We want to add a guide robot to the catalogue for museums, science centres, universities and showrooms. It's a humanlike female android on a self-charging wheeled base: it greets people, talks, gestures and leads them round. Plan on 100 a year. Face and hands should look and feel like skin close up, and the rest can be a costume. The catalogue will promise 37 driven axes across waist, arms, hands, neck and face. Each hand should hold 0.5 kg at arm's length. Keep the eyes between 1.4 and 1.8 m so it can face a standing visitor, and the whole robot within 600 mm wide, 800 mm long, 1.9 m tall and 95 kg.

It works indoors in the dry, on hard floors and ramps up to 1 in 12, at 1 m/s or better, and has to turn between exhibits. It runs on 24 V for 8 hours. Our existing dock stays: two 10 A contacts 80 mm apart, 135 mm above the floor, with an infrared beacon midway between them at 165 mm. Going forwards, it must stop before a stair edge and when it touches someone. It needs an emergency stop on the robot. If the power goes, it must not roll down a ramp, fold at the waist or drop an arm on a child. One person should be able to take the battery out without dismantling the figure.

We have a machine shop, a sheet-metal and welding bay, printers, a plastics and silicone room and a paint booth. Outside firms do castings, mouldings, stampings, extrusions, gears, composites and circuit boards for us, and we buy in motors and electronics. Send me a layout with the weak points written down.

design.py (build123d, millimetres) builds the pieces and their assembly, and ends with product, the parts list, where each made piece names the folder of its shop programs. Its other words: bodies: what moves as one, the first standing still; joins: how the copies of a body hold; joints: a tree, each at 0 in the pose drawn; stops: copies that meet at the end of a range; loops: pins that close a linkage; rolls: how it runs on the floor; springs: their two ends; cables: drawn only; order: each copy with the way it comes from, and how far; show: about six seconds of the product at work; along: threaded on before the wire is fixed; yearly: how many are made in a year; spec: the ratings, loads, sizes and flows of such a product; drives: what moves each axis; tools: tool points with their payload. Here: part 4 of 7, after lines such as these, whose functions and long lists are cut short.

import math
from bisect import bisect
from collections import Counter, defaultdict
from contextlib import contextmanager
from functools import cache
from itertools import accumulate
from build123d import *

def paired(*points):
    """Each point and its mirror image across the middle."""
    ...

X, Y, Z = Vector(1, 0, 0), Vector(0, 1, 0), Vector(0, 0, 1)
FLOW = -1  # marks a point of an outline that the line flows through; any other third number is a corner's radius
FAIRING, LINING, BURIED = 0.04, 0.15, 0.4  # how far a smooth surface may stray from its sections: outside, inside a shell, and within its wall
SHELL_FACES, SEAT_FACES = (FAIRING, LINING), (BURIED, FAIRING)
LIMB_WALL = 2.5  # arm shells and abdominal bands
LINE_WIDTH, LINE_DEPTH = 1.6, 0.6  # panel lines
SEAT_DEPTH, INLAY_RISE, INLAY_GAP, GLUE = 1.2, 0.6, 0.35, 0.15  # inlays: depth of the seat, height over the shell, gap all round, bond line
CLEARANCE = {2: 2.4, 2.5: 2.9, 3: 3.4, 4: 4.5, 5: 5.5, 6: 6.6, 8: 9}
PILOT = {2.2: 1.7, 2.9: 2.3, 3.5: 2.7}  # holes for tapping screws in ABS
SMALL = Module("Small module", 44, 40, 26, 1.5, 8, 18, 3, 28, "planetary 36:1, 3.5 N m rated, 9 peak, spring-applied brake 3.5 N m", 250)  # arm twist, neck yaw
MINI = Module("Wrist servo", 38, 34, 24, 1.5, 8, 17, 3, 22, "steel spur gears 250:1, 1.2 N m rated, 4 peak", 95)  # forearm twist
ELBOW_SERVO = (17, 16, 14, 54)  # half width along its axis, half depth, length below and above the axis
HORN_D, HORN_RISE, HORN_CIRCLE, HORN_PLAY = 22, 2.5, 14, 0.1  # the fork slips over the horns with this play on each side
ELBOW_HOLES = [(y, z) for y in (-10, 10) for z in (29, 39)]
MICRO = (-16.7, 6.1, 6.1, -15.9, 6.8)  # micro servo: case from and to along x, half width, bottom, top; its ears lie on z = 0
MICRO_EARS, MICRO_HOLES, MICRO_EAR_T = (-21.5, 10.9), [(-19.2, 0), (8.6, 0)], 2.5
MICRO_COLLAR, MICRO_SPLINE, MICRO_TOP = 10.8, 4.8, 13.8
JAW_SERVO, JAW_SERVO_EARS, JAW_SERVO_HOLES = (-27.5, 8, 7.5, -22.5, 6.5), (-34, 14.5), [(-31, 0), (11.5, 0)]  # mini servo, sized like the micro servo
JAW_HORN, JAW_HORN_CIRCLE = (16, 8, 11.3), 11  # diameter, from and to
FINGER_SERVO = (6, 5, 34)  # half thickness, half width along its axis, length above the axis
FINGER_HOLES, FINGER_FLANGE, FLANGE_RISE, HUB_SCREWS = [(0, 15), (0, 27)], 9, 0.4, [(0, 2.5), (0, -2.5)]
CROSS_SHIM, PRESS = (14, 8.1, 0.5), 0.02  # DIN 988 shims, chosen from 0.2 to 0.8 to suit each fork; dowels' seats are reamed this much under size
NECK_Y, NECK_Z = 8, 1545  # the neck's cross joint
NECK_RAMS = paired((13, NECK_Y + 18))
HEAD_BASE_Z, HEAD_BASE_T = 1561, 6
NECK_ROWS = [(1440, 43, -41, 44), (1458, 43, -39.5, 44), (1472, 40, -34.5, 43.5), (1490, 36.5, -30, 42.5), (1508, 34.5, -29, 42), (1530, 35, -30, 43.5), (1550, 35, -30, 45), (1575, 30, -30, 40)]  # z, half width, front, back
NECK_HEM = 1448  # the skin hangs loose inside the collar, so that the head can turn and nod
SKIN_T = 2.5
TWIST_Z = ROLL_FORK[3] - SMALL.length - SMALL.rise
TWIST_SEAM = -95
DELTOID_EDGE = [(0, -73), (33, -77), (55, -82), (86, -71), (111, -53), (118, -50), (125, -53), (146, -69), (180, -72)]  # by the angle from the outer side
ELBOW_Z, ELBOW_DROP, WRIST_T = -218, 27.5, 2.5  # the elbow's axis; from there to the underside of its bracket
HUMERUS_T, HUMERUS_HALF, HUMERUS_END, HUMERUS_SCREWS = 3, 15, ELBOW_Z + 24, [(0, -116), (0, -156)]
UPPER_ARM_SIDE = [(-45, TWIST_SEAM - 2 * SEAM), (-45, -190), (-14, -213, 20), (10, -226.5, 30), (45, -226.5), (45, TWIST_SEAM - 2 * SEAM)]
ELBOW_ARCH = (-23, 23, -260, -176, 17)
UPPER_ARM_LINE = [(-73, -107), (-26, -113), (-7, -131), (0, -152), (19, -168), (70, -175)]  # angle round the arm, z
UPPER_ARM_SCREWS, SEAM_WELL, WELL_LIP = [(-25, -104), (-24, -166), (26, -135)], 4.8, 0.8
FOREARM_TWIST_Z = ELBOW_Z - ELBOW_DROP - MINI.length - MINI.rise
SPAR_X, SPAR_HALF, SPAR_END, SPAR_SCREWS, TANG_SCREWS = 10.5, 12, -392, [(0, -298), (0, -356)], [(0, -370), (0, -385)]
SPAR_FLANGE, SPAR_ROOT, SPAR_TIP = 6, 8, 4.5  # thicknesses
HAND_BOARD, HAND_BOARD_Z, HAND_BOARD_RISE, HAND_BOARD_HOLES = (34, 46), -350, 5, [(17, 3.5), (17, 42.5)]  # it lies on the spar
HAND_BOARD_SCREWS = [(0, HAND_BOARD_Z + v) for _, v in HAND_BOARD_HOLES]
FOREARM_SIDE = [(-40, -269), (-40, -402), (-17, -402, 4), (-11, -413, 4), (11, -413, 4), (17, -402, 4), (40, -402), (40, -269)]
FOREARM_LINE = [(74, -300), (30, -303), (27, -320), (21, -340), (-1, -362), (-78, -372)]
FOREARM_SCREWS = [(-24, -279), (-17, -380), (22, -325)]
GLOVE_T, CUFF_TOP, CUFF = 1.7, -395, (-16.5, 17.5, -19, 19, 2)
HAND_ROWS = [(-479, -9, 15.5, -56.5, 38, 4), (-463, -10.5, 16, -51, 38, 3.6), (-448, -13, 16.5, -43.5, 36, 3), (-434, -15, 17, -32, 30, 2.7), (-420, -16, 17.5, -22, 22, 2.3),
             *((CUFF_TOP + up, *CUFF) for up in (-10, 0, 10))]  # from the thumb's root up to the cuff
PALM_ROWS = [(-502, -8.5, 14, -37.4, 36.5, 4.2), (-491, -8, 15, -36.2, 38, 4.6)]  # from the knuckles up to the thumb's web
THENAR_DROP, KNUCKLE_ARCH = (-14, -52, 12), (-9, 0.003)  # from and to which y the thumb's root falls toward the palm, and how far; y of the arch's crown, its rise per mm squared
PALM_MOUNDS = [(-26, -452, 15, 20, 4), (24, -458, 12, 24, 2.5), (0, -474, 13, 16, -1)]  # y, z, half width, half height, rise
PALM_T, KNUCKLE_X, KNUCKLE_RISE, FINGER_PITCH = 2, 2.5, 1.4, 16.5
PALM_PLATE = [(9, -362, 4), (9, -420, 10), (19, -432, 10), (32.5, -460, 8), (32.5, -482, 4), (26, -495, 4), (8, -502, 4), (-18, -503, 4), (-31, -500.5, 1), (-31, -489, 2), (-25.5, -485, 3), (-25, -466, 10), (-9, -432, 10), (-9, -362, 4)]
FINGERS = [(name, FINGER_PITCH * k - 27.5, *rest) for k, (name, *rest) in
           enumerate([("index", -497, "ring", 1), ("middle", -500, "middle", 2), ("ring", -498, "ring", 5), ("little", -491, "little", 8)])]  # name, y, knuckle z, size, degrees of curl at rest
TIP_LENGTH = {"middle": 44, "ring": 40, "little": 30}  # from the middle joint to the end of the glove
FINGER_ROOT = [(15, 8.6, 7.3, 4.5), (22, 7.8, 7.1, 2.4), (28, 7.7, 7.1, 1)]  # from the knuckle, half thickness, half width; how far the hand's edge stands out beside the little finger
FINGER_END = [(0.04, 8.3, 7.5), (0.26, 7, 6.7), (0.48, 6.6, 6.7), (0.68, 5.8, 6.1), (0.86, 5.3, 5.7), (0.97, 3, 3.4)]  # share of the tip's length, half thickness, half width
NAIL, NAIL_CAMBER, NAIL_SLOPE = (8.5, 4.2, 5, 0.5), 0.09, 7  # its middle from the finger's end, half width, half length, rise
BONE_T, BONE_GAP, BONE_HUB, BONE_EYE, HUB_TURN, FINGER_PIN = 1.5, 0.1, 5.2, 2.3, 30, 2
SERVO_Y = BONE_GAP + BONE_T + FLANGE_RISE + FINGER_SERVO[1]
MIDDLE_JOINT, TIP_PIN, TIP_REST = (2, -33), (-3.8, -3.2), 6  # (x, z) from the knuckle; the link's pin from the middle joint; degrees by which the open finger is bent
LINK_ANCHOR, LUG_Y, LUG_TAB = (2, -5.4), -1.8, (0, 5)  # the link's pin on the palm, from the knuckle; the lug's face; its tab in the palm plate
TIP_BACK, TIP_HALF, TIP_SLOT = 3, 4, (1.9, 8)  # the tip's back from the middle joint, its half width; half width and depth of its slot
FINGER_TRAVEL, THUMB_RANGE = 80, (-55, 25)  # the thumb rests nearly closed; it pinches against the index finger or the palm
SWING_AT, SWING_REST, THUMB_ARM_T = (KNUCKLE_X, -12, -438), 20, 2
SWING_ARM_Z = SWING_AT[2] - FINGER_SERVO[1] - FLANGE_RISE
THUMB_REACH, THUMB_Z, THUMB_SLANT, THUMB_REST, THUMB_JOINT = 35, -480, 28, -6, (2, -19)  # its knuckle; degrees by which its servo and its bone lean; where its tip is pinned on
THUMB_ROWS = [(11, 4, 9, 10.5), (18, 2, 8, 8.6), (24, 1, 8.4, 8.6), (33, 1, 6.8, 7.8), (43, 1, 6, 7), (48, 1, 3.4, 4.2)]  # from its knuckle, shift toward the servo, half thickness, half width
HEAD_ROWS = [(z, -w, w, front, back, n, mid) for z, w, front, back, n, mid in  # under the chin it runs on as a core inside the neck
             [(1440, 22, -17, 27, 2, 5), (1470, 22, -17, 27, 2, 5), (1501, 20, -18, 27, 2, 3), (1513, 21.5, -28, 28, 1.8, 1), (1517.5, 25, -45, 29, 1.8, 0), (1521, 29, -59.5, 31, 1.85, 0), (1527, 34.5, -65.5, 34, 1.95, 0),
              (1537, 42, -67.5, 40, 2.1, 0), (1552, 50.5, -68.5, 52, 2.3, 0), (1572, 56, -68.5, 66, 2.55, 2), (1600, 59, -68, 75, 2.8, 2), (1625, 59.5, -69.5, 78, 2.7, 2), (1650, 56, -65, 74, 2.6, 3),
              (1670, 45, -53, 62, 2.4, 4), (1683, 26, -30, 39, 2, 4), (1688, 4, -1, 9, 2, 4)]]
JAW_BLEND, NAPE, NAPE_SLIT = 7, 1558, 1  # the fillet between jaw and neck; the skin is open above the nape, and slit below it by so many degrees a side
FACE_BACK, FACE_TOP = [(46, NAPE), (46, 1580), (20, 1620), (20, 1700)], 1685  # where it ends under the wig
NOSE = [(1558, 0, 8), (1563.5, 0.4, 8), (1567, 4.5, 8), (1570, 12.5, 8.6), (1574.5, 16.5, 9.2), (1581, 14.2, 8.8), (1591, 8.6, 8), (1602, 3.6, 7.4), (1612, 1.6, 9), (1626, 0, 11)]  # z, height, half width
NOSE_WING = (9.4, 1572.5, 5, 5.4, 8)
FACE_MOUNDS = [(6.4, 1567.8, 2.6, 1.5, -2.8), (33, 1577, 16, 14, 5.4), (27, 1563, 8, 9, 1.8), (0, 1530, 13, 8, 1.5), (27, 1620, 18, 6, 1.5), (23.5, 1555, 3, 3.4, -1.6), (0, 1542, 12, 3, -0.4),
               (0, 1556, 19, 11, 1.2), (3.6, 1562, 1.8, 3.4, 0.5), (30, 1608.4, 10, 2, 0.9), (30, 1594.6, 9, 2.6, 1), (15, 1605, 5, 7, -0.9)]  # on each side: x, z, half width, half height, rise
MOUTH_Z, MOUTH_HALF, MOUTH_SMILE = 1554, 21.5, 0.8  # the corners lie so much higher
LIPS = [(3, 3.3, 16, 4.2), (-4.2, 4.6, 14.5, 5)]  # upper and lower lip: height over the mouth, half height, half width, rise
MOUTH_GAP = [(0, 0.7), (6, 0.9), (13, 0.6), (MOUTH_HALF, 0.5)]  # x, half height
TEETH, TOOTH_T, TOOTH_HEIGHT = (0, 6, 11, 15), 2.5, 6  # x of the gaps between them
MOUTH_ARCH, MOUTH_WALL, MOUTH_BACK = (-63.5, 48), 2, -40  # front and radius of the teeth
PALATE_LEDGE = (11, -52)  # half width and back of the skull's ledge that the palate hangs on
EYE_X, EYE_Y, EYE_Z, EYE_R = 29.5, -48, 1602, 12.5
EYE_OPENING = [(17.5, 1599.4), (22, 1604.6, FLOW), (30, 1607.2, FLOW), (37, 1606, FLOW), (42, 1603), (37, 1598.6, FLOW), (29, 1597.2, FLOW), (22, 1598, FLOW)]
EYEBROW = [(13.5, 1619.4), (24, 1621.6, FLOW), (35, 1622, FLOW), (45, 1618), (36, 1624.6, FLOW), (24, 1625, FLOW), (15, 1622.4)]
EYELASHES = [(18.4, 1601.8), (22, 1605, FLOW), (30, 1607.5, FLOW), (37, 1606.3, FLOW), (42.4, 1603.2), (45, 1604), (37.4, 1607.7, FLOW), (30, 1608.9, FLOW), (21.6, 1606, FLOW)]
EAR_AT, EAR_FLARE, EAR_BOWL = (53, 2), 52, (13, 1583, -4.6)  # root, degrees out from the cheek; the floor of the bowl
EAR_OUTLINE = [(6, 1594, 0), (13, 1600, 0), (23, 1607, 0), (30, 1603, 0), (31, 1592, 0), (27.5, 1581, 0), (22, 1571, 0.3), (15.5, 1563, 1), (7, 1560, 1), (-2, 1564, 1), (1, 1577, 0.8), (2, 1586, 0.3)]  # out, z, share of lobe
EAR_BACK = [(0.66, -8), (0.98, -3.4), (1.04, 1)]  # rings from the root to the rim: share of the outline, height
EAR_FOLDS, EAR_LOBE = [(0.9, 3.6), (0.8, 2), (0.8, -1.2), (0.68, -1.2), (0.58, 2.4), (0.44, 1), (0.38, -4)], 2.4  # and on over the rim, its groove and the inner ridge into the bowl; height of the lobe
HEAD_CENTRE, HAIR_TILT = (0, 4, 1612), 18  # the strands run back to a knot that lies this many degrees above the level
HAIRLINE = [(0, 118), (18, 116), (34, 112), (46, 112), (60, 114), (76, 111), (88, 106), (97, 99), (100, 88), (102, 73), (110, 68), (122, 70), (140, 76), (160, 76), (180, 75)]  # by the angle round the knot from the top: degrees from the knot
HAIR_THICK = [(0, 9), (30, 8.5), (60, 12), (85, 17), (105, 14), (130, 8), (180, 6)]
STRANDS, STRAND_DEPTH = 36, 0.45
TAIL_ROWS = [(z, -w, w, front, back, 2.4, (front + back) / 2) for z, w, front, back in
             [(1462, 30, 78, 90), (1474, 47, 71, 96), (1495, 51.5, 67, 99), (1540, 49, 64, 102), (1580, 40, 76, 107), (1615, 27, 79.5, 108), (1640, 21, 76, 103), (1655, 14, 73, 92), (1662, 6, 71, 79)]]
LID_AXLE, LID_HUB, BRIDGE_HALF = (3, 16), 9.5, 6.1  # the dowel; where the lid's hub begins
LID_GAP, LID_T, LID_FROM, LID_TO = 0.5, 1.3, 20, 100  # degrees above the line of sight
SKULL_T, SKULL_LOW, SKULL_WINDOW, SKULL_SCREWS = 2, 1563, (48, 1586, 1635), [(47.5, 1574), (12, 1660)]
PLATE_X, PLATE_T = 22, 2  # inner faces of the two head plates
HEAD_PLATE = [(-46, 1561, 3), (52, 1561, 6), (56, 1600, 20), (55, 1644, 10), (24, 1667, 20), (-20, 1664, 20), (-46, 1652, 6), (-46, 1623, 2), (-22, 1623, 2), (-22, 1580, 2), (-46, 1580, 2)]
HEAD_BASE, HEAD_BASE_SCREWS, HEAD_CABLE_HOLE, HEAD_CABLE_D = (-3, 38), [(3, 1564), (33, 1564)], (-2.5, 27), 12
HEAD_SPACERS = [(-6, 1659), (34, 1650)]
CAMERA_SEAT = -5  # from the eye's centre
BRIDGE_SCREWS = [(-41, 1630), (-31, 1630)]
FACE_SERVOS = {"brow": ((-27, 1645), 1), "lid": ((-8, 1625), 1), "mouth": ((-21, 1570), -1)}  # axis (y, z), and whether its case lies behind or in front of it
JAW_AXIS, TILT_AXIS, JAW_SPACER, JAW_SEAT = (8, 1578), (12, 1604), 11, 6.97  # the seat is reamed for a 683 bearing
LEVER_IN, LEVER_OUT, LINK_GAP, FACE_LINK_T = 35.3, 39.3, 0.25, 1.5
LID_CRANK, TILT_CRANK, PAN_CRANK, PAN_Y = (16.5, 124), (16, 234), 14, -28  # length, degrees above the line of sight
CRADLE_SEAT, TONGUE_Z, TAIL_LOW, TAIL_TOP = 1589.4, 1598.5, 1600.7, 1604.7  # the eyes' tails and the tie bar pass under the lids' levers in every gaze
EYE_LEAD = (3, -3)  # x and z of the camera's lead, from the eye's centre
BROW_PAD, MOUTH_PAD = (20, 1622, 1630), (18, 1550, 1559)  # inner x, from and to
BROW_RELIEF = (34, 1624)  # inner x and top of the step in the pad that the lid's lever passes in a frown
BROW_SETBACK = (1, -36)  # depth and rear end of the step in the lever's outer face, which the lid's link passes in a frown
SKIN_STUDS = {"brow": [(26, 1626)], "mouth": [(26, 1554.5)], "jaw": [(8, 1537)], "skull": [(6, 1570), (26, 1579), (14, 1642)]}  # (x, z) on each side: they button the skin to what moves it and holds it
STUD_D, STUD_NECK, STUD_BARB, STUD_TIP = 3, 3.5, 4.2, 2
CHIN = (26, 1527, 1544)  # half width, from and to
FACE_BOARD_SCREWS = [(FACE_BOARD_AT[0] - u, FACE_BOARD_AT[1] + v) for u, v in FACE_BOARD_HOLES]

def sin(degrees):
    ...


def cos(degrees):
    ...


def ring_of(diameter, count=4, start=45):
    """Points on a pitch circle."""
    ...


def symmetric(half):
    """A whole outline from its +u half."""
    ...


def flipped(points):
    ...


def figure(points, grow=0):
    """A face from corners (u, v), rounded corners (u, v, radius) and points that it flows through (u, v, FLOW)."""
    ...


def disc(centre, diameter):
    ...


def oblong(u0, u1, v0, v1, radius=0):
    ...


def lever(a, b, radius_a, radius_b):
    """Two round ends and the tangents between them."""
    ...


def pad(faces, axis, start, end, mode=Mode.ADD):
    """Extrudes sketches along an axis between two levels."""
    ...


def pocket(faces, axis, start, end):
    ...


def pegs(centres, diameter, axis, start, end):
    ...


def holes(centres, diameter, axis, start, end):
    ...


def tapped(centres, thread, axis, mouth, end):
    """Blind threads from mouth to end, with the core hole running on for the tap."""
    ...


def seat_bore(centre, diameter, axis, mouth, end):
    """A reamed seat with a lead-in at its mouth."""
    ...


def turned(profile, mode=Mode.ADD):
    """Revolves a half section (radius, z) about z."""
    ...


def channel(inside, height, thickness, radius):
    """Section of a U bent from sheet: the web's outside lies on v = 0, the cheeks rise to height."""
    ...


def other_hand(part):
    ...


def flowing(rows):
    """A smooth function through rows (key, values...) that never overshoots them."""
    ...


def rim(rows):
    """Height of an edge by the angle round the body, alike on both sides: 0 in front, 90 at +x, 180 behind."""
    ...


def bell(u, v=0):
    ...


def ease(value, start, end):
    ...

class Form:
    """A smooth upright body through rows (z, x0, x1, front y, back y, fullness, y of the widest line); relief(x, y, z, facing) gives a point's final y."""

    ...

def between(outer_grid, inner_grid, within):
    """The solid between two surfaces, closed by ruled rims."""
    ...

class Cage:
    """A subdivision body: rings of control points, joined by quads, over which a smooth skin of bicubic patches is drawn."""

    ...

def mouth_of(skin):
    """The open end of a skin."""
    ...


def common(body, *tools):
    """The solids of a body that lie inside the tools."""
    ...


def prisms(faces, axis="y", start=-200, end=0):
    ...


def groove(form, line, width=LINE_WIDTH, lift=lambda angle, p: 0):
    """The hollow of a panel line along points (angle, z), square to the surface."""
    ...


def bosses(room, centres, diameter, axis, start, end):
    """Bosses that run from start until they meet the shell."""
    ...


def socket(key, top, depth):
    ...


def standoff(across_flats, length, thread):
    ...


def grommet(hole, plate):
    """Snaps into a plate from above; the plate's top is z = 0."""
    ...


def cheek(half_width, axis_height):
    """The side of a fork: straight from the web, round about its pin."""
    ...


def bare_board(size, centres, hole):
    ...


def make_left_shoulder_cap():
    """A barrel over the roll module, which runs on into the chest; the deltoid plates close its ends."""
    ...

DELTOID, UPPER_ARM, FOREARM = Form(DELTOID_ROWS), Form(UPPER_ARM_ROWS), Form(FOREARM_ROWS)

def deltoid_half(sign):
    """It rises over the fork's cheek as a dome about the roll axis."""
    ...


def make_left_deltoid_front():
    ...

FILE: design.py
@cache
def make_left_deltoid_back():
    with BuildPart() as plate:
        deltoid_half(1)
        holes([(0, 0)], 8.4, "y", 0, 50)  # for the idler's screw
    return plate.part


@cache
def make_left_deltoid_ring():
    top = rim(DELTOID_EDGE)
    with BuildPart() as ring:
        add(DELTOID.wall(TWIST_SEAM - 3, lambda angle: top(angle - 90) - GLUE, 0, -LIMB_WALL, (-90, 270), (144, 12)))
        pocket(oblong(-50, 50, -50, 50), "z", TWIST_SEAM - 10, TWIST_SEAM)
    return ring.part


@cache
def make_upper_arm_bracket():
    """Two of these, foot to foot under the twist module, take the elbow servo between them; each shifts 0.2 on its screws to suit."""
    inside, under = ELBOW_SERVO[0], TWIST_Z - HUMERUS_T
    outside, toe = inside + HUMERUS_T, SMALL.pilot / 4
    with BuildPart() as bracket:
        pad(figure([(toe, TWIST_Z), (outside, TWIST_Z, 2 * HUMERUS_T), (outside, HUMERUS_END), (inside, HUMERUS_END), (inside, under, HUMERUS_T), (toe, under)]), "y", -HUMERUS_HALF, HUMERUS_HALF)
        pad(figure(symmetric([(HUMERUS_HALF, TWIST_Z), (HUMERUS_HALF, HUMERUS_END, 4)])), "x", 0, 30, Mode.INTERSECT)
        holes([(0, 0)], SMALL.pilot + 0.2, "z", TWIST_Z, under)
        holes([c for c in ring_of(SMALL.circle) if c[0] > 0], CLEARANCE[3], "z", TWIST_Z, under)
        holes([(y, ELBOW_Z + z) for y, z in ELBOW_HOLES], CLEARANCE[3], "x", 0, 30)
        holes(HUMERUS_SCREWS, 3, "x", 0, 30)
    return bracket.part


@cache
def make_elbow_bracket():
    """About the elbow's axis."""
    with BuildPart() as bracket:
        pad(Pos(0, -ELBOW_DROP) * figure(channel(2 * (ELBOW_SERVO[0] + HORN_RISE + HORN_PLAY), ELBOW_DROP + 12, WRIST_T, WRIST_T)), "y", -12, 12)
        pad(Pos(0, -ELBOW_DROP) * cheek(12, ELBOW_DROP), "x", -30, 30, Mode.INTERSECT)
        holes(ring_of(HORN_CIRCLE), CLEARANCE[2.5], "x", -30, 30)
        holes(ring_of(MINI.case_circle), CLEARANCE[3], "z", -ELBOW_DROP, WRIST_T - ELBOW_DROP)
    return bracket.part


@cache
def make_forearm_spar():
    top, under = FOREARM_TWIST_Z, FOREARM_TWIST_Z - SPAR_FLANGE
    with BuildPart() as spar:
        pad(figure([(-13, top), (SPAR_X + SPAR_ROOT, top, 3), (SPAR_X + SPAR_ROOT, -325, 30), (SPAR_X + SPAR_TIP, -340, 30), (SPAR_X + SPAR_TIP, SPAR_END), (SPAR_X, SPAR_END), (SPAR_X, under, 5.5), (-13, under)]),
            "y", -SPAR_HALF, SPAR_HALF)
        seat_bore((0, 0), MINI.pilot, "z", top, under)
        holes(ring_of(MINI.circle, 4, 90)[:3], CLEARANCE[3], "z", top, under)
        holes(SPAR_SCREWS + TANG_SCREWS, 3, "x", SPAR_X, SPAR_X + SPAR_ROOT)
        holes(HAND_BOARD_SCREWS, 2.5, "x", SPAR_X, SPAR_X + SPAR_ROOT)
    return spar.part


@cache
def make_hand_board():
    return bare_board(HAND_BOARD, HAND_BOARD_HOLES, 2.7)


def arm_half(form, side_view, line, seam_screws, sign):
    """Half of an arm shell, parted on x = 0; the screws enter from the inner side."""
    low, high = min(p[1] for p in side_view) - 2, max(p[1] for p in side_view) + 2
    arc = (90 * sign - 104, 90 * sign + 104)
    add(form.wall(low, high, 0, -LIMB_WALL, arc, (32, 16), SHELL_FACES))
    add(groove(form, line, 2.4 if form is UPPER_ARM else LINE_WIDTH), mode=Mode.SUBTRACT)
    webbed = [lever((y, z), (y + math.copysign(20, y), z), 4, 4) for y, z in seam_screws]
    add(common(form.core(low, high, -LIMB_WALL / 2), Compound(prisms(webbed, "x", -sign, sign * 50))))
    pad(figure(side_view), "x", 0, sign * 50, Mode.INTERSECT)
    if sign < 0:
        holes(seam_screws, 2.6, "x", 0, -50)
        holes(seam_screws, SEAM_WELL, "x", -4, -50)
    else:
        holes(seam_screws, PILOT[2.2], "x", 0, 7)


def well_mouths(form, centres):
    """Where a screw's well leaves the wall at a slant, its thin lip is cut back."""
    for y, z in centres:
        _, x0, x1, front, back, fullness, _ = form.row(form.run_at(z))
        lip = (x0 + x1) / 2 - (x1 - x0) / 2 * (1 - ((abs(y) + SEAM_WELL / 2 + WELL_LIP) / (back if y > 0 else -front)) ** fullness) ** (1 / fullness)
        pocket(lever((y, z), (y + math.copysign(8, y), z), SEAM_WELL / 2, SEAM_WELL / 2), "x", math.ceil(lip), -50)


def fixing_bosses(form, centres, face, seat):
    bosses(form.core(min(z for _, z in centres) - 10, max(z for _, z in centres) + 10, -LIMB_WALL / 2), centres, 9.6, "x", face, -50)
    holes(centres, CLEARANCE[3], "x", face, -50)
    holes(centres, 6.2, "x", seat, -50)


@cache
def make_left_outer_upper_arm():
    with BuildPart() as shell:
        arm_half(UPPER_ARM, UPPER_ARM_SIDE, UPPER_ARM_LINE, UPPER_ARM_SCREWS, 1)
        pocket(oblong(*ELBOW_ARCH), "y", -50, 0)
    return shell.part


@cache
def make_left_inner_upper_arm():
    face = -ELBOW_SERVO[0] - HUMERUS_T
    with BuildPart() as shell:
        arm_half(UPPER_ARM, UPPER_ARM_SIDE, UPPER_ARM_LINE, UPPER_ARM_SCREWS, -1)
        pocket(oblong(*ELBOW_ARCH), "y", -50, 0)
        well_mouths(UPPER_ARM, UPPER_ARM_SCREWS)
        fixing_bosses(UPPER_ARM, HUMERUS_SCREWS, face, face - 5)
    return shell.part


@cache
def make_left_outer_forearm():
    with BuildPart() as shell:
        arm_half(FOREARM, FOREARM_SIDE, FOREARM_LINE, FOREARM_SCREWS, 1)
    return shell.part


@cache
def make_left_inner_forearm():
    with BuildPart() as shell:
        arm_half(FOREARM, FOREARM_SIDE, FOREARM_LINE, FOREARM_SCREWS, -1)
        fixing_bosses(FOREARM, SPAR_SCREWS, SPAR_X, SPAR_X - 5.5)
    return shell.part


# ---------------------------------------------------------------- hands
HAND, PALM = Form(HAND_ROWS), Form(PALM_ROWS)
HUB_HOLES = [(z * sin(HUB_TURN), z * cos(HUB_TURN)) for _, z in HUB_SCREWS]
THUMB_BASE = Pos(*SWING_AT[:2], 0) * Rot(0, 0, -SWING_REST)
THUMB_KNUCKLE = THUMB_BASE * Pos(0, -THUMB_REACH, THUMB_Z) * Rot(0, 0, -90) * Pos(0, SERVO_Y, 0)


def hinged(point, angle=0):
    """A place at (x, z) in a finger's plane, curled toward the palm."""
    return Pos(point[0], 0, point[1]) * Rot(0, angle, 0)


FINGER_LINK = round(((hinged(MIDDLE_JOINT, TIP_REST) * hinged(TIP_PIN)).position - hinged(LINK_ANCHOR).position).length, 1)


def tip_place(curl):
    """Where the crossed link holds the tip when the knuckle is curled by so much."""
    joint, crank = (Rot(0, curl, 0) * hinged(MIDDLE_JOINT)).position, hinged(TIP_PIN).position
    span = hinged(LINK_ANCHOR).position - joint
    opening = math.acos((span.length ** 2 + crank.length ** 2 - FINGER_LINK ** 2) / (2 * span.length * crank.length))
    return Pos(joint) * Rot(0, math.degrees(math.atan2(span.X, span.Z) - opening - math.atan2(crank.X, crank.Z)), 0)


def finger_servo_screws(y, z):
    return [(y + SERVO_Y, z + up) for _, up in FINGER_HOLES]


def swing_servo_screws():
    return [(SWING_AT[1] + along, SWING_AT[2]) for _, along in FINGER_HOLES]


@cache
def make_palm_plate():
    """With the lugs on its other side, it serves the right hand."""
    with BuildPart() as plate:
        pad(figure(PALM_PLATE), "x", SPAR_X - PALM_T, SPAR_X)
        holes(TANG_SCREWS, CLEARANCE[3], "x", 0, 20)
        holes([c for _, y, z, *_ in FINGERS for c in finger_servo_screws(y, z)] + swing_servo_screws(), CLEARANCE[2], "x", 0, 20)
        pocket([Pos(y + LUG_Y, z) * oblong(-PALM_T - 0.1, 0.1, LUG_TAB[0] - 0.1, LUG_TAB[1] + 0.1) for _, y, z, *_ in FINGERS], "x", 0, 20)
    return plate.part


@cache
def make_knuckle_lug():
    """About the knuckle. Its tab is welded into the palm plate, and its pin holds the link."""
    seat, (low, top), (x, z) = FINGER_SERVO[0], LUG_TAB, LINK_ANCHOR
    with BuildPart() as lug:
        pad(figure([(seat + PALM_T, low), (seat + PALM_T, top), (seat, top), (seat, top + 2), (x + 1, top + 2, 1), (x - 3, z + 2, 3), (x - 3, z - 3, 2.9), (seat, z - 3, 3.9), (seat, low)]), "y", -PALM_T / 2, PALM_T / 2)
        holes([LINK_ANCHOR], FINGER_PIN - PRESS, "y", -PALM_T, PALM_T)
    return lug.part


@cache
def make_wrist_plug():
    """Holds the glove's cuff open against the forearm shells."""
    x0, x1, front, back, _ = CUFF
    with BuildPart() as plug:
        with BuildSketch(Plane.XY.offset(CUFF_TOP)), Locations(((x0 + x1) / 2, 0)):
            Ellipse((x1 - x0) / 2 - GLOVE_T + 0.2, (back - front) / 2 - GLOVE_T + 0.2)
        extrude(amount=-10)
        pocket(oblong(SPAR_X - PALM_T - 0.1, SPAR_X + 0.1, -9.1, 9.1), "z", CUFF_TOP - 10, CUFF_TOP)
        holes([(-2, 0)], 12, "z", CUFF_TOP - 10, CUFF_TOP)
    return plug.part


@cache
def make_finger_bone():
    """From the servo's flange at the knuckle to the middle joint."""
    with BuildPart() as bone:
        pad([disc((0, 0), 2 * BONE_HUB), lever((0, 0), MIDDLE_JOINT, 3.6, 1.8), disc(MIDDLE_JOINT, 2 * BONE_EYE + 0.6)], "y", -BONE_T / 2, BONE_T / 2)
        holes(HUB_HOLES, 2.2, "y", -BONE_T, BONE_T)
        holes([MIDDLE_JOINT], FINGER_PIN + 0.1, "y", -BONE_T, BONE_T)
        pin = (Rot(0, -FINGER_TRAVEL, 0) * tip_place(FINGER_TRAVEL) * hinged(TIP_PIN)).position
        holes([(pin.X, pin.Z)], FINGER_PIN + 0.4, "y", -BONE_T, BONE_T)  # the link's pin lies here in the fist
    return bone.part


@cache
def make_finger_link():
    """It crosses the bone from the back of the knuckle to the inside of the middle joint, and so draws the tip in as the finger curls."""
    eyes = [(0, 0), (0, FINGER_LINK)]
    with BuildPart() as link:
        pad([lever(*eyes, 1.6, 1.6), *(disc(eye, 2 * BONE_EYE) for eye in eyes)], "y", -BONE_T / 2, BONE_T / 2)
        holes(eyes, FINGER_PIN + 0.1, "y", -BONE_T, BONE_T)
    return link.part


@cache
def make_thumb_bone():
    pins = [THUMB_JOINT, tuple(a + b for a, b in zip(THUMB_JOINT, TIP_PIN))]
    with BuildPart() as bone:
        pad([disc((0, 0), 2 * BONE_HUB), *(lever((0, 0), pin, 3.6, BONE_EYE + 0.3) for pin in pins)], "y", -BONE_T / 2, BONE_T / 2)
        holes(HUB_HOLES, 2.2, "y", -BONE_T, BONE_T)
        holes(pins, FINGER_PIN + 0.2, "y", -BONE_T, BONE_T)
    return bone.part


@cache
def finger_tip(size):
    """The two outer phalanges in one, about the middle joint; bone and link lie in its slot."""
    end, (slot, depth), inside = 4.5 - TIP_LENGTH[size], TIP_SLOT, TIP_PIN[0] - TIP_BACK
    with BuildPart() as tip:
        pad(figure([(TIP_BACK, TIP_BACK, 2), (inside, TIP_BACK, 4), (inside, 2 - depth, 4), (-4.4, end, 1.5), (0.4, end, 1.5), (TIP_BACK, -4, 4)]), "y", -TIP_HALF, TIP_HALF)
        pad(figure(symmetric([(TIP_HALF, TIP_BACK), (TIP_HALF, -depth, 6), (2.6, end, 1.5)])), "x", -10, 10, Mode.INTERSECT)
        pocket(oblong(-slot, slot, -depth, 10, 0.8), "x", -10, 10)
        holes([(0, 0), TIP_PIN], FINGER_PIN - PRESS, "y", -TIP_HALF, TIP_HALF)
    return tip.part


def make_middle_tip():
    return finger_tip("middle")


def make_ring_tip():
    return finger_tip("ring")


def make_little_tip():
    return finger_tip("little")


def thumb_seat():
    """The face of the thumb's arm that its servo lies on, under the knuckle; its y runs up the servo."""
    return Plane((0, -THUMB_REACH, THUMB_Z), x_dir=X, z_dir=(0, -cos(THUMB_SLANT), sin(THUMB_SLANT))).offset(-FINGER_SERVO[0])


@cache
def make_thumb_arm():
    """About the swing axis; it slants toward -y."""
    seat, t, sides = thumb_seat(), THUMB_ARM_T, []
    for depth in (0, t):
        toe, level = seat.from_local_coords((0, 11, -depth)), SWING_ARM_Z - depth
        sides.append([(0, level), (toe.Y + (level - toe.Z) * sin(THUMB_SLANT) / cos(THUMB_SLANT), level, 2 * t - depth), (toe.Y, toe.Z)])
    with BuildPart() as arm:
        pad(figure(sides[0] + sides[1][::-1]), "x", -BONE_HUB, BONE_HUB)
        pegs([(0, 0)], 2 * BONE_HUB, "z", SWING_ARM_Z - t, SWING_ARM_Z)
        holes(HUB_SCREWS, 2.2, "z", SWING_ARM_Z - t, SWING_ARM_Z)
        extrude([seat * disc(centre, CLEARANCE[2]) for centre in FINGER_HOLES], -t, mode=Mode.SUBTRACT)
    return arm.part


def digit_ring(place, thick, wide, start=0):
    """Eight control points round a finger, from its -y side over its back; they stand a ninth outside the skin."""
    return [(place * Pos(thick * sin(angle) / 0.9, -wide * cos(angle) / 0.9, 0)).position for angle in range(start, start + 360, 45)]


def palm_ring(form, z, count):
    """Control points at even steps round the hand, from the thumb's side over the back."""
    fine = [form.point(angle, form.run_at(z)) for angle in range(361)]
    runs = [0, *accumulate(map(math.dist, fine, fine[1:]))]
    (start, end, drop), (crown, arch), ring = THENAR_DROP, KNUCKLE_ARCH, []
    course = flowing([(run, x, y) for run, (x, y, _) in zip(runs, fine)])
    for x, y in (course(runs[-1] * k / count) for k in range(count)):
        mounds = sum(h * bell((y - u) / w, (z - v) / t) for u, v, w, t, h in PALM_MOUNDS) * ease(x, KNUCKLE_X, -6)
        knuckles = sum(KNUCKLE_RISE * bell((y - u) / 5, (z - PALM_ROWS[0][0]) / 12) for _, u, *_ in FINGERS) * ease(x, KNUCKLE_X, SPAR_X)
        ring.append((x - mounds + knuckles - drop * ease(y, start, end) * (form is HAND), y, z + arch * (y - crown) ** 2 * ease(z, -477, -502)))
    return ring


def digit_ends():
    """Of the thumb and each finger: the middle of its end, with +x toward the nail, and its half thickness under the nail."""
    ends = [(THUMB_KNUCKLE * Rot(0, THUMB_REST, 0) * Pos(0, -THUMB_ROWS[-1][1], THUMB_JOINT[1] - TIP_LENGTH["little"]), THUMB_ROWS[-2][2] + 0.3)]
    return ends + [(Pos(KNUCKLE_X, y, z) * tip_place(rest) * Pos(-MIDDLE_JOINT[0], 0, -TIP_LENGTH[size]), flowing(FINGER_END)(1 - NAIL[0] / TIP_LENGTH[size])[0])
                   for _, y, z, size, rest in FINGERS]


@cache
def glove_cage():
    cage, digits = Cage(), []
    wrist = [cage.ring(palm_ring(HAND, z, 32)) for z, *_ in HAND_ROWS[::-1]]
    palm = [cage.ring(palm_ring(PALM, z, 26)) for z, *_ in PALM_ROWS[::-1]]
    digits.append([cage.ring(digit_ring(THUMB_KNUCKLE * Rot(0, THUMB_REST, 0) * Pos(0, -shift, -reach), thick, wide, 90)) for reach, shift, thick, wide in THUMB_ROWS])
    for _, y, z, size, rest in FINGERS:
        outer = (size == "little") / 2
        places = [(Rot(0, rest, 0) * Pos(0, outer * edge, -reach), thick, wide + 0.9 * outer * edge) for reach, thick, wide, edge in FINGER_ROOT]
        places += [(tip_place(rest) * Pos(-MIDDLE_JOINT[0], 0, -share * TIP_LENGTH[size]), *sizes) for share, *sizes in FINGER_END]
        digits.append([cage.ring(digit_ring(Pos(KNUCKLE_X, y, z) * place, *sizes)) for place, *sizes in places])
    cage.bridge(*wrist, cage.branch(digits[0][0], palm[0]))
    cage.bridge(*palm, cage.branch(*(rings[0] for rings in digits[1:])))
    for rings, (end, _) in zip(digits, digit_ends()):
        cage.bridge(*rings)
        cage.close(rings[-1], (end * Pos(0, 0, -0.8)).position)
    return cage


def glove_lining():
    cage = glove_cage()
    return cage.skin([Vector(q.X, q.Y, p.Z) if p.Z > CUFF_TOP - 15 else q for p, q in zip(cage.points, cage.sunk(GLOVE_T))])


def nails():
    """Each is a low dome that rises out of the skin."""
    back, wide, long, rise = NAIL
    cage = Cage()
    rings = [cage.ring([(up - NAIL_CAMBER * (wide * u) ** 2, wide * u, long * v) for u, v in ((-1, 0), (-0.9, -0.8), (0, -1.1), (0.9, -0.8), (1, 0), (0.8, 0.9), (0, 1.1), (-0.8, 0.9))]) for up in (0, -0.3, -1.2)]
    cage.bridge(*rings)
    cage.close(rings[-1], (-1.2, 0, 0))
    cage.close(rings[0][::-1], (0.3, 0, 0))
    nail = Solid(Shell(cage.skin()))
    return [end * Pos(thick + rise, 0, back) * Rot(0, NAIL_SLOPE, 0) * nail for end, thick in digit_ends()]


@cache
def make_left_glove():
    """Wrist, palm, thumb and fingers in one skin."""
    outer, inner = glove_cage().skin(), glove_lining()
    with BuildPart() as glove:
        add(Solid(Shell([*outer, *inner, Face(mouth_of(outer), [mouth_of(inner)])])))
        add(nails())
    return glove.part


def make_right_shoulder_cap():
    return other_hand(make_left_shoulder_cap())


def make_right_deltoid_front():
    return other_hand(make_left_deltoid_front())


def make_right_deltoid_back():
    return other_hand(make_left_deltoid_back())


def make_right_deltoid_ring():
    return other_hand(make_left_deltoid_ring())


def make_right_outer_upper_arm():
    return other_hand(make_left_outer_upper_arm())


def make_right_inner_upper_arm():
    return other_hand(make_left_inner_upper_arm())


def make_right_outer_forearm():
    return other_hand(make_left_outer_forearm())


def make_right_inner_forearm():
    return other_hand(make_left_inner_forearm())


def make_right_glove():
    return other_hand(make_left_glove())


# ---------------------------------------------------------------- face, skull and hair
NOSE_ROW, NECK_ROW = flowing(NOSE), flowing(NECK_ROWS)


def mouth_line(x):
    return MOUTH_Z + MOUTH_SMILE * min(abs(x) / MOUTH_HALF, 1.2) ** 2


def face_relief(x, y, z, facing):
    (height, width), (u, v, w, t, h) = NOSE_ROW(min(max(z, NOSE[0][0]), NOSE[-1][0])), NOSE_WING
    ridge, wing = height * bell(abs(x / width) ** 1.1), h * bell(math.hypot((abs(x) - u) / w, (z - v) / t) ** 1.6)
    rise = (ridge ** 3 + wing ** 3) ** (1 / 3) + sum(h * bell((x - s * u) / w, (z - v) / t) for u, v, w, t, h in FACE_MOUNDS for s in (-1, 1))
    taper = 0.35 + 0.65 * bell(x / (0.8 * MOUTH_HALF))
    rise += sum(h * bell(abs(x / w) ** 1.5, abs((z - mouth_line(x) - up * taper) / (t * taper)) ** 1.4) for up, t, w, h in LIPS)
    return y - rise * ease(facing, 0, 0.5)


class Bust(Form):
    """The head, running into the neck with a fillet."""

    def point(self, angle, run):
        (x, y, z), mid = super().point(angle, run), self.row(run)[-1]
        if z > NECK_ROWS[-1][0]:
            return x, y, z
        (width, front, back), head = NECK_ROW(z), math.hypot(x, y - mid)
        neck = head / math.hypot(x / width, (y - mid) / ((front if y < mid else back) - mid))
        share = (max(head, neck) + max(JAW_BLEND - abs(head - neck), 0) ** 3 / (6 * JAW_BLEND ** 2)) / head
        return x * share, mid + (y - mid) * share, z


HEAD, FACE, MASK_END = Bust(HEAD_ROWS), Bust(HEAD_ROWS, face_relief), flowing([(z, y) for y, z in FACE_BACK])
FACE_ARC = (NAPE_SLIT - 180, 180 - NAPE_SLIT)
FACE_COLUMNS = [FACE_ARC[1] * (0.27 * t + 0.73 * t ** 3) for t in (k / 54 - 1 for k in range(109))]
FACE_SHARES = [flowing([(0, 0), (14, 0.18), (46, 0.42), (106, 0.55), (136, 0.69), (160, 1)])(k)[0] for k in range(161)]  # close together at mouth and nose


def eye_centre(s):
    return Vector(s * EYE_X, EYE_Y, EYE_Z)


def eye_room(s):
    return Solid.make_sphere(EYE_R + LID_GAP + LID_T + 0.3, Plane(eye_centre(s), x_dir=Y, z_dir=X), -90, 90)


def ear():
    (u, v, floor), cage = EAR_BOWL, Cage()
    rings = [cage.ring([(u + share * (out - u), -height - (EAR_LOBE - height) * lobe * (rows is EAR_FOLDS and share > 0.5), v + share * (z - v)) for out, z, lobe in EAR_OUTLINE])
             for rows in (EAR_BACK, EAR_FOLDS) for share, height in rows]
    root = cage.ring([(-5 + 0.2 * (out - u), 11 + 0.35 * (out - u), v + 0.6 * (z - v)) for out, z, _ in EAR_OUTLINE])
    cage.bridge(root, *rings)
    cage.close(root[::-1], (-6, 11, v))
    cage.close(rings[-1], (u, -floor, v))
    return Solid(Shell(cage.skin())).rotate(Axis.Z, 90 - EAR_FLARE).translate((*EAR_AT, 0))


@cache
def head_room(lift):
    return HEAD.core(CHIN[2], FACE_TOP + 2, lift, (48, 36))


def stud_seat(x, z):
    """y of a stud's barb, behind the skin's inner face."""
    _, _, width, front, _, fullness, mid = HEAD.row(HEAD.run_at(z))
    return round(mid + (front - mid) * (1 - abs(x / width) ** fullness) ** (1 / fullness) + SKIN_T + STUD_NECK, 1)


def stud(x, z):
    section = [(0, -STUD_NECK - 1.2), (STUD_D / 2, -STUD_NECK - 1.2), (STUD_D / 2, 0), (STUD_BARB / 2, 0), (STUD_D / 3, STUD_TIP), (0, STUD_TIP)]
    return Solid.revolve(figure(section), 360, Axis.Y).translate((x, stud_seat(x, z), z))


def button_holes(centres):
    holes(centres, STUD_D + 0.1, "y", -100, -45)
    for centre in centres:
        holes([centre], STUD_BARB + 0.6, "y", stud_seat(*centre) - 0.1, -45)


def face_openings():
    lips = [[(x, mouth_line(x) + s * gap, *[FLOW] * (abs(x) < MOUTH_HALF)) for x, gap in symmetric(MOUTH_GAP[::-1])][::s] for s in (1, -1)]
    return [figure(EYE_OPENING), figure(flipped(EYE_OPENING)), figure(lips[0] + lips[1])]


@cache
def make_face_skin():
    """Face, ears and neck in one skin; the slit at the nape, under the ponytail, lets it on."""
    with BuildPart() as skin:
        add(between(FACE.grid(NECK_HEM, FACE_TOP, 0, FACE_ARC, (FACE_COLUMNS, FACE_SHARES)), HEAD.grid(NECK_HEM, FACE_TOP, -SKIN_T, FACE_ARC, (72, 100)), (2 * FAIRING, FAIRING)))
        ears = ear() - head_room(-SKIN_T / 2)
        add([ears, other_hand(ears), *(stud(*centre) for centres in SKIN_STUDS.values() for centre in paired(*centres))])
        pocket(figure([*FACE_BACK, (100, 1700), (100, NAPE - 6)]), "x", -100, 100)
        add([eye_room(s) for s in (-1, 1)], mode=Mode.SUBTRACT)
        pocket(face_openings(), "y", -100, EYE_Y)
    return skin.part


@cache
def hair_layer():
    return FACE.wall(1598, 1630, 0.9, 0.1, (4, 56), (32, 32))


def hair_patch(outline):
    with BuildPart() as hair:
        add(hair_layer())
        pad(figure(outline), "y", -100, 0, Mode.INTERSECT)
    return hair.part


@cache
def make_left_eyebrow():
    return hair_patch(EYEBROW)


@cache
def make_left_eyelashes():
    return hair_patch(EYELASHES)


def scalp(way):
    """How far the skin lies from the head's centre along a direction."""
    near, far = 40, 110
    for _ in range(16):
        reach = (near + far) / 2
        x, y, z = (c + reach * w for c, w in zip(HEAD_CENTRE, way))
        _, _, width, front, back, fullness, mid = HEAD.row(HEAD.run_at(min(max(z, HEAD_ROWS[0][0]), HEAD_ROWS[-1][0])))
        inside = z < HEAD_ROWS[-1][0] and abs(x / width) ** fullness + abs((y - mid) / ((front if y < mid else back) - mid)) ** fullness < 1
        near, far = (reach, far) if inside else (near, reach)
    return near


def hair_grid(columns, rows, lift):
    """Strands from the knot to the hairline; lift(angle, degrees from the hairline, distance behind the mask, degrees from the knot)."""
    edge, grid = rim(HAIRLINE), []
    for share in (k / rows for k in range(rows + 1)):
        grid.append([])
        for angle in (360 * k / columns - 180 for k in range(columns + 1)):
            out = 7 + (edge(angle) - 7) * share
            back, up = cos(out), sin(out) * cos(angle)
            way = (sin(out) * sin(angle), back * cos(HAIR_TILT) - up * sin(HAIR_TILT), back * sin(HAIR_TILT) + up * cos(HAIR_TILT))
            reach = scalp(way)
            _, y, z = (c + reach * w for c, w in zip(HEAD_CENTRE, way))
            reach += lift(angle, edge(angle) - out, min(y - MASK_END(z)[0], 2 * (z - NAPE)), out)
            grid[-1].append(tuple(c + reach * w for c, w in zip(HEAD_CENTRE, way)))
    return grid

def make_wig():
    thick = rim(HAIR_THICK)
    outer = hair_grid(6 * STRANDS, 24, lambda a, depth, y, out: 1.6 + (thick(a) + (8 - thick(a)) * ease(out, 60, 7) + STRAND_DEPTH * cos(STRANDS * a) * ease(out, 7, 50) - 1.6) * (1 - math.exp(-depth / 7)))
    inner = hair_grid(90, 40, lambda a, depth, y, out: 0.3 - (SKIN_T + 0.3) * ease(y, 4, 24))
    with BuildPart() as wig:
        add(between(outer, inner, (LINING, LINING)))
        add(Form(TAIL_ROWS).lump(TAIL_ROWS[0][0], TAIL_ROWS[-1][0], lambda a, p: STRAND_DEPTH * cos(16 * a), (96, 24), LINING))
    return wig.part


@cache
def make_left_skull():
    width, low, top = SKULL_WINDOW
    with BuildPart() as skull:
        add(HEAD.wall(SKULL_LOW - 2, FACE_TOP, -SKIN_T - GLUE, -SKIN_T - GLUE - SKULL_T, (-20, 200), (54, 40)))
        add(common(head_room(-SKIN_T - 1.2), *prisms(oblong(-2, PALATE_LEDGE[0], -100, PALATE_LEDGE[1]), "z", SKULL_LOW - 1, SKULL_LOW + SKULL_T)))
        pad(oblong(-100, 100, SKULL_LOW, 1700), "x", 0.1, 100, Mode.INTERSECT)
        pocket(figure([(-5, -20), (width - 32, -20), (width + 32, -68), (width + 32, -100), (-5, -100)]), "z", low, top)  # the eyes' window; its end stands square to the wall
        pocket(figure([(12, -15), (13, -15), (77, -63), (77, -100), (12, -100)]), "z", 1550, 1572)  # for the mouth's lever
        bosses(head_room(-SKIN_T - 1.2), SKULL_SCREWS, 9.4, "x", PLATE_X + PLATE_T, 100)
        for centre in SKIN_STUDS["skull"]:
            bosses(head_room(-SKIN_T - 1.2), [centre], 7.5, "y", -100, stud_seat(*centre) - 0.1)
        button_holes(SKIN_STUDS["skull"])
        holes(SKULL_SCREWS, CLEARANCE[3], "x", 0, 100)
        holes(SKULL_SCREWS, 6.2, "x", PLATE_X + PLATE_T + 6, 100)
    return skull.part


# ---------------------------------------------------------------- head frame and face mechanism
def side_servos(s):
    return {**FACE_SERVOS, **({"jaw": (JAW_AXIS, 1)} if s > 0 else {"tilt": (TILT_AXIS, 1)})}


def servo_sizes(axis):
    return ("Jaw servo", JAW_SERVO, JAW_SERVO_HOLES, 3) if axis == JAW_AXIS else ("Micro servo", MICRO, MICRO_HOLES, 2)


def servo_screws(axis, behind):
    return [(axis[0] - behind * u, axis[1]) for u, _ in servo_sizes(axis)[2]]


def head_plate(s):
    """Both plates lie in the place of the left one."""
    with BuildPart() as plate:
        pad(figure(HEAD_PLATE), "x", PLATE_X, PLATE_X + PLATE_T)
        for (y, z), behind in side_servos(s).values():
            _, case, _, thread = servo_sizes((y, z))
            ends = sorted(y - behind * u for u in case[:2])
            pocket(oblong(ends[0] - 0.2, ends[1] + 0.2, z - case[2] - 0.2, z + case[2] + 0.2), "x", 0, 30)
            holes(servo_screws((y, z), behind), thread, "x", 0, 30)
        holes(HEAD_BASE_SCREWS + HEAD_SPACERS, CLEARANCE[3], "x", 0, 30)
        holes(BRIDGE_SCREWS, 2.6, "x", 0, 30)
        holes(SKULL_SCREWS + [JAW_AXIS] * (s < 0), 3, "x", 0, 30)
        holes(FACE_BOARD_SCREWS if s > 0 else [(38, 1622)], 2.5 if s > 0 else 16, "x", 0, 30)
    return plate.part


def make_left_head_plate():
    return head_plate(1)


def make_right_head_plate():
    return head_plate(-1)


def make_head_base():
    low, top = HEAD_BASE_Z, HEAD_BASE_Z + HEAD_BASE_T
    with BuildPart() as base:
        pad(oblong(-PLATE_X, PLATE_X, *HEAD_BASE, 1), "z", low, top)
        holes([(0, NECK_Y - 3.5), (0, NECK_Y + 3.5), *NECK_RAMS], CLEARANCE[3], "z", low, top)
        holes([HEAD_CABLE_HOLE], HEAD_CABLE_D, "z", low, top)
        for s in (-1, 1):
            tapped(HEAD_BASE_SCREWS, 3, "x", s * PLATE_X, s * (PLATE_X - 8))
    return base.part


def make_head_grommet():
    return grommet(HEAD_CABLE_D, HEAD_BASE_T)


@cache
def make_head_spacer():
    return standoff(5.5, 2 * PLATE_X, 3)


def crank_pin(axis, crank):
    return axis[0] - crank[0] * cos(crank[1]), axis[1] + crank[0] * sin(crank[1])


def on_spline(centre, axis="x", start=LEVER_IN, end=LEVER_OUT):
    """The socket for a servo's spline, and the hole for its screw."""
    holes([centre], MICRO_SPLINE - 0.06, axis, start, end - 1.5)
    holes([centre], CLEARANCE[2], axis, start, end)


@cache
def crank(length):
    with BuildPart() as arm:
        pad(lever((0, 0), (length, 0), 4.6, 3), "z", MICRO_TOP - 2.5, MICRO_TOP + 1.5)
        on_spline((0, 0), "z", MICRO_TOP - 2.5, MICRO_TOP + 1.5)
        holes([(length, 0)], 1.6, "z", 0, 20)
    return arm.part


def make_lid_crank():
    return crank(LID_CRANK[0])


def make_tilt_crank():
    return crank(TILT_CRANK[0])


def make_pan_crank():
    return crank(PAN_CRANK)


@cache
def face_link(length):
    with BuildPart() as link:
        pad(lever((0, 0), (length, 0), 3.2, 3.2), "z", 0, FACE_LINK_T)
        holes([(0, 0), (length, 0)], 3.1, "z", 0, FACE_LINK_T)
    return link.part


def make_lid_link():
    return face_link(math.dist((EYE_Y, EYE_Z), FACE_SERVOS["lid"][0]))


def make_tilt_link():
    return face_link(math.dist((EYE_Y, EYE_Z), TILT_AXIS))


PAN_PINS = [*paired((EYE_X, EYE_Y + PAN_CRANK)), (0, PAN_Y + PAN_CRANK)]


def make_tie_bar():
    """Its shank lies behind its pins, clear of the eyes' backs in a side glance."""
    low, shank = TAIL_TOP + LINK_GAP, EYE_Y + PAN_CRANK + 2
    with BuildPart() as bar:
        pad([lever((-EYE_X, shank), (EYE_X, shank), 2, 2), lever((0, shank), PAN_PINS[2], 1.9, 2), *(disc(pin, 6.4) for pin in PAN_PINS)], "z", low, low + FACE_LINK_T)
        holes(PAN_PINS, 3.1, "z", low, low + FACE_LINK_T)
    return bar.part


@cache
def make_link_screw():
    """Shoulder screw 3 x 2, M2; its shoulder seats on z = 0."""
    with BuildPart() as screw:
        turned([(0, -3.8), (0.7, -3.8), (1, -3.4), (1, 0), (1.5, 0), (1.5, 2), (2.3, 2), (2.3, 3.2), (0, 3.2)])
        socket(1.5, 3.2, 1)
    return screw.part


def make_nose_bridge():
    """Hangs between the plates, and carries the axle of the cradle and the lids."""
    (front, z), (back, _) = BRIDGE_SCREWS
    with BuildPart() as bridge:
        pad(oblong(front - 4, back + 4, z - 4, z + 4, 2), "x", -PLATE_X, PLATE_X)
        pad(lever((EYE_Y, EYE_Z), (front - 1, z), 3.4, 3.6), "x", -BRIDGE_HALF, BRIDGE_HALF)
        holes([(EYE_Y, EYE_Z)], 3.1, "x", -10, 10)
        for s in (-1, 1):
            holes(BRIDGE_SCREWS, PILOT[2.2], "x", s * PLATE_X, s * (PLATE_X - 9))
    return bridge.part


def make_eye_cradle():
    bar, low = EYE_Y + PAN_CRANK, CRADLE_SEAT - 4
    with BuildPart() as cradle:
        pad(oblong(-9, 9, PAN_Y + MICRO_EARS[0] - 1, PAN_Y + MICRO_EARS[1] + 1, 8), "z", low, CRADLE_SEAT)
        for s in (-1, 1):
            pad(figure([(EYE_Y - 4, EYE_Z + 4, 3.9), (EYE_Y - 4, low + 4, 4), (EYE_Y + 2, low), (bar + 8, low), (bar + 8, CRADLE_SEAT), (bar + 5, TONGUE_Z + 2), (EYE_Y + 4, EYE_Z + 4, 3)]), "x", s * 8, s * 12)
            pad(lever((EYE_Y, EYE_Z), (EYE_Y + 6, EYE_Z - 1), 3.8, 3.8), "x", s * (BRIDGE_HALF + 0.3), s * 8)
            pocket(lever((EYE_Y, EYE_Z), (EYE_Y - 8, EYE_Z), 4.2, 4.2), "x", s * (LID_HUB - 0.3), s * 12)
            pad([oblong(*sorted((s * 8, s * (EYE_X + 3 if s > 0 else LEVER_OUT))), bar, bar + 5), lever((s * EYE_X, EYE_Y), (s * EYE_X, bar + 2.5), 2.6, 2.4)], "z", TONGUE_Z - 2, TONGUE_Z + 2)
        pad(lever((bar + 3.2, TONGUE_Z - 1), crank_pin((EYE_Y, EYE_Z), TILT_CRANK), 2.9, 3), "x", -LEVER_OUT, -LEVER_IN)
        pocket(oblong(-MICRO[2] - 0.2, MICRO[2] + 0.2, PAN_Y + MICRO[0] - 0.2, PAN_Y + MICRO[1] + 0.2), "z", low, CRADLE_SEAT)
        holes([(0, PAN_Y + u) for u, _ in MICRO_HOLES], 1.6, "z", low, CRADLE_SEAT)
        holes(paired((EYE_X, EYE_Y)), 2.2, "z", TONGUE_Z - 2, TONGUE_Z + 2)
        holes([(EYE_Y, EYE_Z)], 3.2, "x", -13, 13)
        holes([crank_pin((EYE_Y, EYE_Z), TILT_CRANK)], 1.6, "x", -50, 0)
    return cradle.part


@cache
def make_eyeball():
    """About its centre; it looks along -y."""
    tongue = TONGUE_Z - EYE_Z
    with BuildPart() as ball:
        Sphere(EYE_R, rotation=(0, 0, 90))
        pocket(oblong(-20, 20, -20, 20), "y", 7, 20)
        pad(lever((0, 4), (0, PAN_CRANK), 4, 3), "z", TAIL_LOW - EYE_Z, TAIL_TOP - EYE_Z)
        pocket(oblong(-20, 20, -2.9, 20), "z", tongue - 2.2, TAIL_LOW - EYE_Z)  # the cradle's tongue
        holes([(0, 0)], 11, "y", -20, CAMERA_SEAT)
        holes([EYE_LEAD], 2.2, "y", -6, 0)  # the camera's lead
        holes([(0, 0)], 2.1, "z", -20, tongue + 8)
        holes([(0, PAN_CRANK)], 1.6, "z", 0, 20)
    return ball.part


@cache
def make_eye_camera():
    with BuildPart() as camera:
        Sphere(EYE_R, rotation=(0, 0, 90))
        pad(disc((0, 0), 10.9), "y", -20, CAMERA_SEAT, Mode.INTERSECT)
    return camera.part


@cache
def make_left_eyelid():
    """About the eye's centre."""
    inner, outer, pin = EYE_R + LID_GAP, EYE_R + LID_GAP + LID_T, crank_pin((0, 0), LID_CRANK)
    with BuildPart() as lid:
        Sphere(outer, rotation=(0, 90, 0))
        pad(figure([(0, 0), crank_pin((0, 0), (30, LID_FROM)), crank_pin((0, 0), (30, LID_TO))]), "x", -20, 12, Mode.INTERSECT)
        pegs([(0, 0)], 7, "x", LID_HUB - EYE_X, -12.6)
        pad(lever(crank_pin((0, 0), (11.4, LID_TO - 8)), pin, 1.6, 2.9), "x", LEVER_IN - EYE_X, LEVER_OUT - EYE_X)
        Sphere(inner, rotation=(0, 90, 0), mode=Mode.SUBTRACT)
        holes([(0, 0)], LID_AXLE[0] + 0.03, "x", -EYE_X, 0)
        holes([pin], 1.6, "x", 0, 20)
    return lid.part


def skin_lever(kind, elbow, pad_size):
    """A lever on a servo's spline whose pad is buttoned to the skin."""
    axis, (inner_x, low, top) = FACE_SERVOS[kind][0], pad_size
    with BuildPart() as arm:
        pad(lever(axis, elbow, 4.6, 3), "x", LEVER_IN, LEVER_OUT)
        add(common(HEAD.wall(low - 4, top + 4, -SKIN_T - GLUE, -SKIN_T - 7, (6, 58), (20, 8)), *prisms(oblong(inner_x, LEVER_OUT - 0.5, low, top, 2))))
        on_spline(axis)
        button_holes(SKIN_STUDS[kind])
    return arm.part


@cache
def make_left_brow_lever():
    (inner_x, top), (setback, rear) = BROW_RELIEF, BROW_SETBACK
    with BuildPart() as arm:
        add(skin_lever("brow", (-50.5, 1627.2), BROW_PAD))
        pocket(oblong(inner_x, LEVER_OUT, EYE_Z, top), "y", -100, 0)
        pocket(oblong(LEVER_OUT - setback, LEVER_OUT, EYE_Z, FACE_TOP), "y", -100, rear)
    return arm.part


@cache
def make_left_mouth_lever():
    return skin_lever("mouth", (-38, 1556), MOUTH_PAD)


def jaw_horn_screws():
    return [(JAW_AXIS[0] + u, JAW_AXIS[1] + v) for u, v in ring_of(JAW_HORN_CIRCLE)]


def make_jaw():
    width, low, top = CHIN
    corner = (-24, 1546)
    with BuildPart() as jaw:
        add(common(HEAD.wall(low - 3, top + 8, -SKIN_T - GLUE, -SKIN_T - 5, (-84, 84), (48, 16)), *prisms(figure([(-80, low), (-50, low), (-24, top - 3), (-24, top + 5), (-48, top), (-80, top)]), "x", -50, 50)))
        for s in (-1, 1):
            pad([lever(JAW_AXIS, (JAW_AXIS[0] - 8, 1555), 8 if s > 0 else 6, 5.5), lever((JAW_AXIS[0] - 8, 1555), corner, 5.4, 3.4)], "x", s * LEVER_IN, s * LEVER_OUT)
        holes(jaw_horn_screws(), CLEARANCE[2], "x", 0, 50)
        button_holes(paired(*SKIN_STUDS["jaw"]))
        holes([JAW_AXIS], JAW_SEAT, "x", -50, 0)
    return jaw.part


def arch(inset=0):
    """The line of the teeth, seen from above."""
    front, radius = MOUTH_ARCH
    return disc((0, front + radius), 2 * (radius - inset))


def teeth(edge, root):
    """A row of six, from their cutting edges to the gum."""
    gaps, corner = symmetric([(x,) for x in TEETH[::-1]]), edge + math.copysign(1.2, root - edge)
    crowns = [point for (a,), (b,) in zip(gaps, gaps[1:]) for point in ((a, corner), (a - 0.3, edge, 0.7), (b + 0.3, edge, 0.7))]
    with BuildPart() as row:
        pad(arch() - arch(TOOTH_T), "z", edge, root)
        pad(figure([*crowns, (-TEETH[-1], corner), (-TEETH[-1], root), (TEETH[-1], root)]), "y", -100, MOUTH_BACK, Mode.INTERSECT)
    return row.part
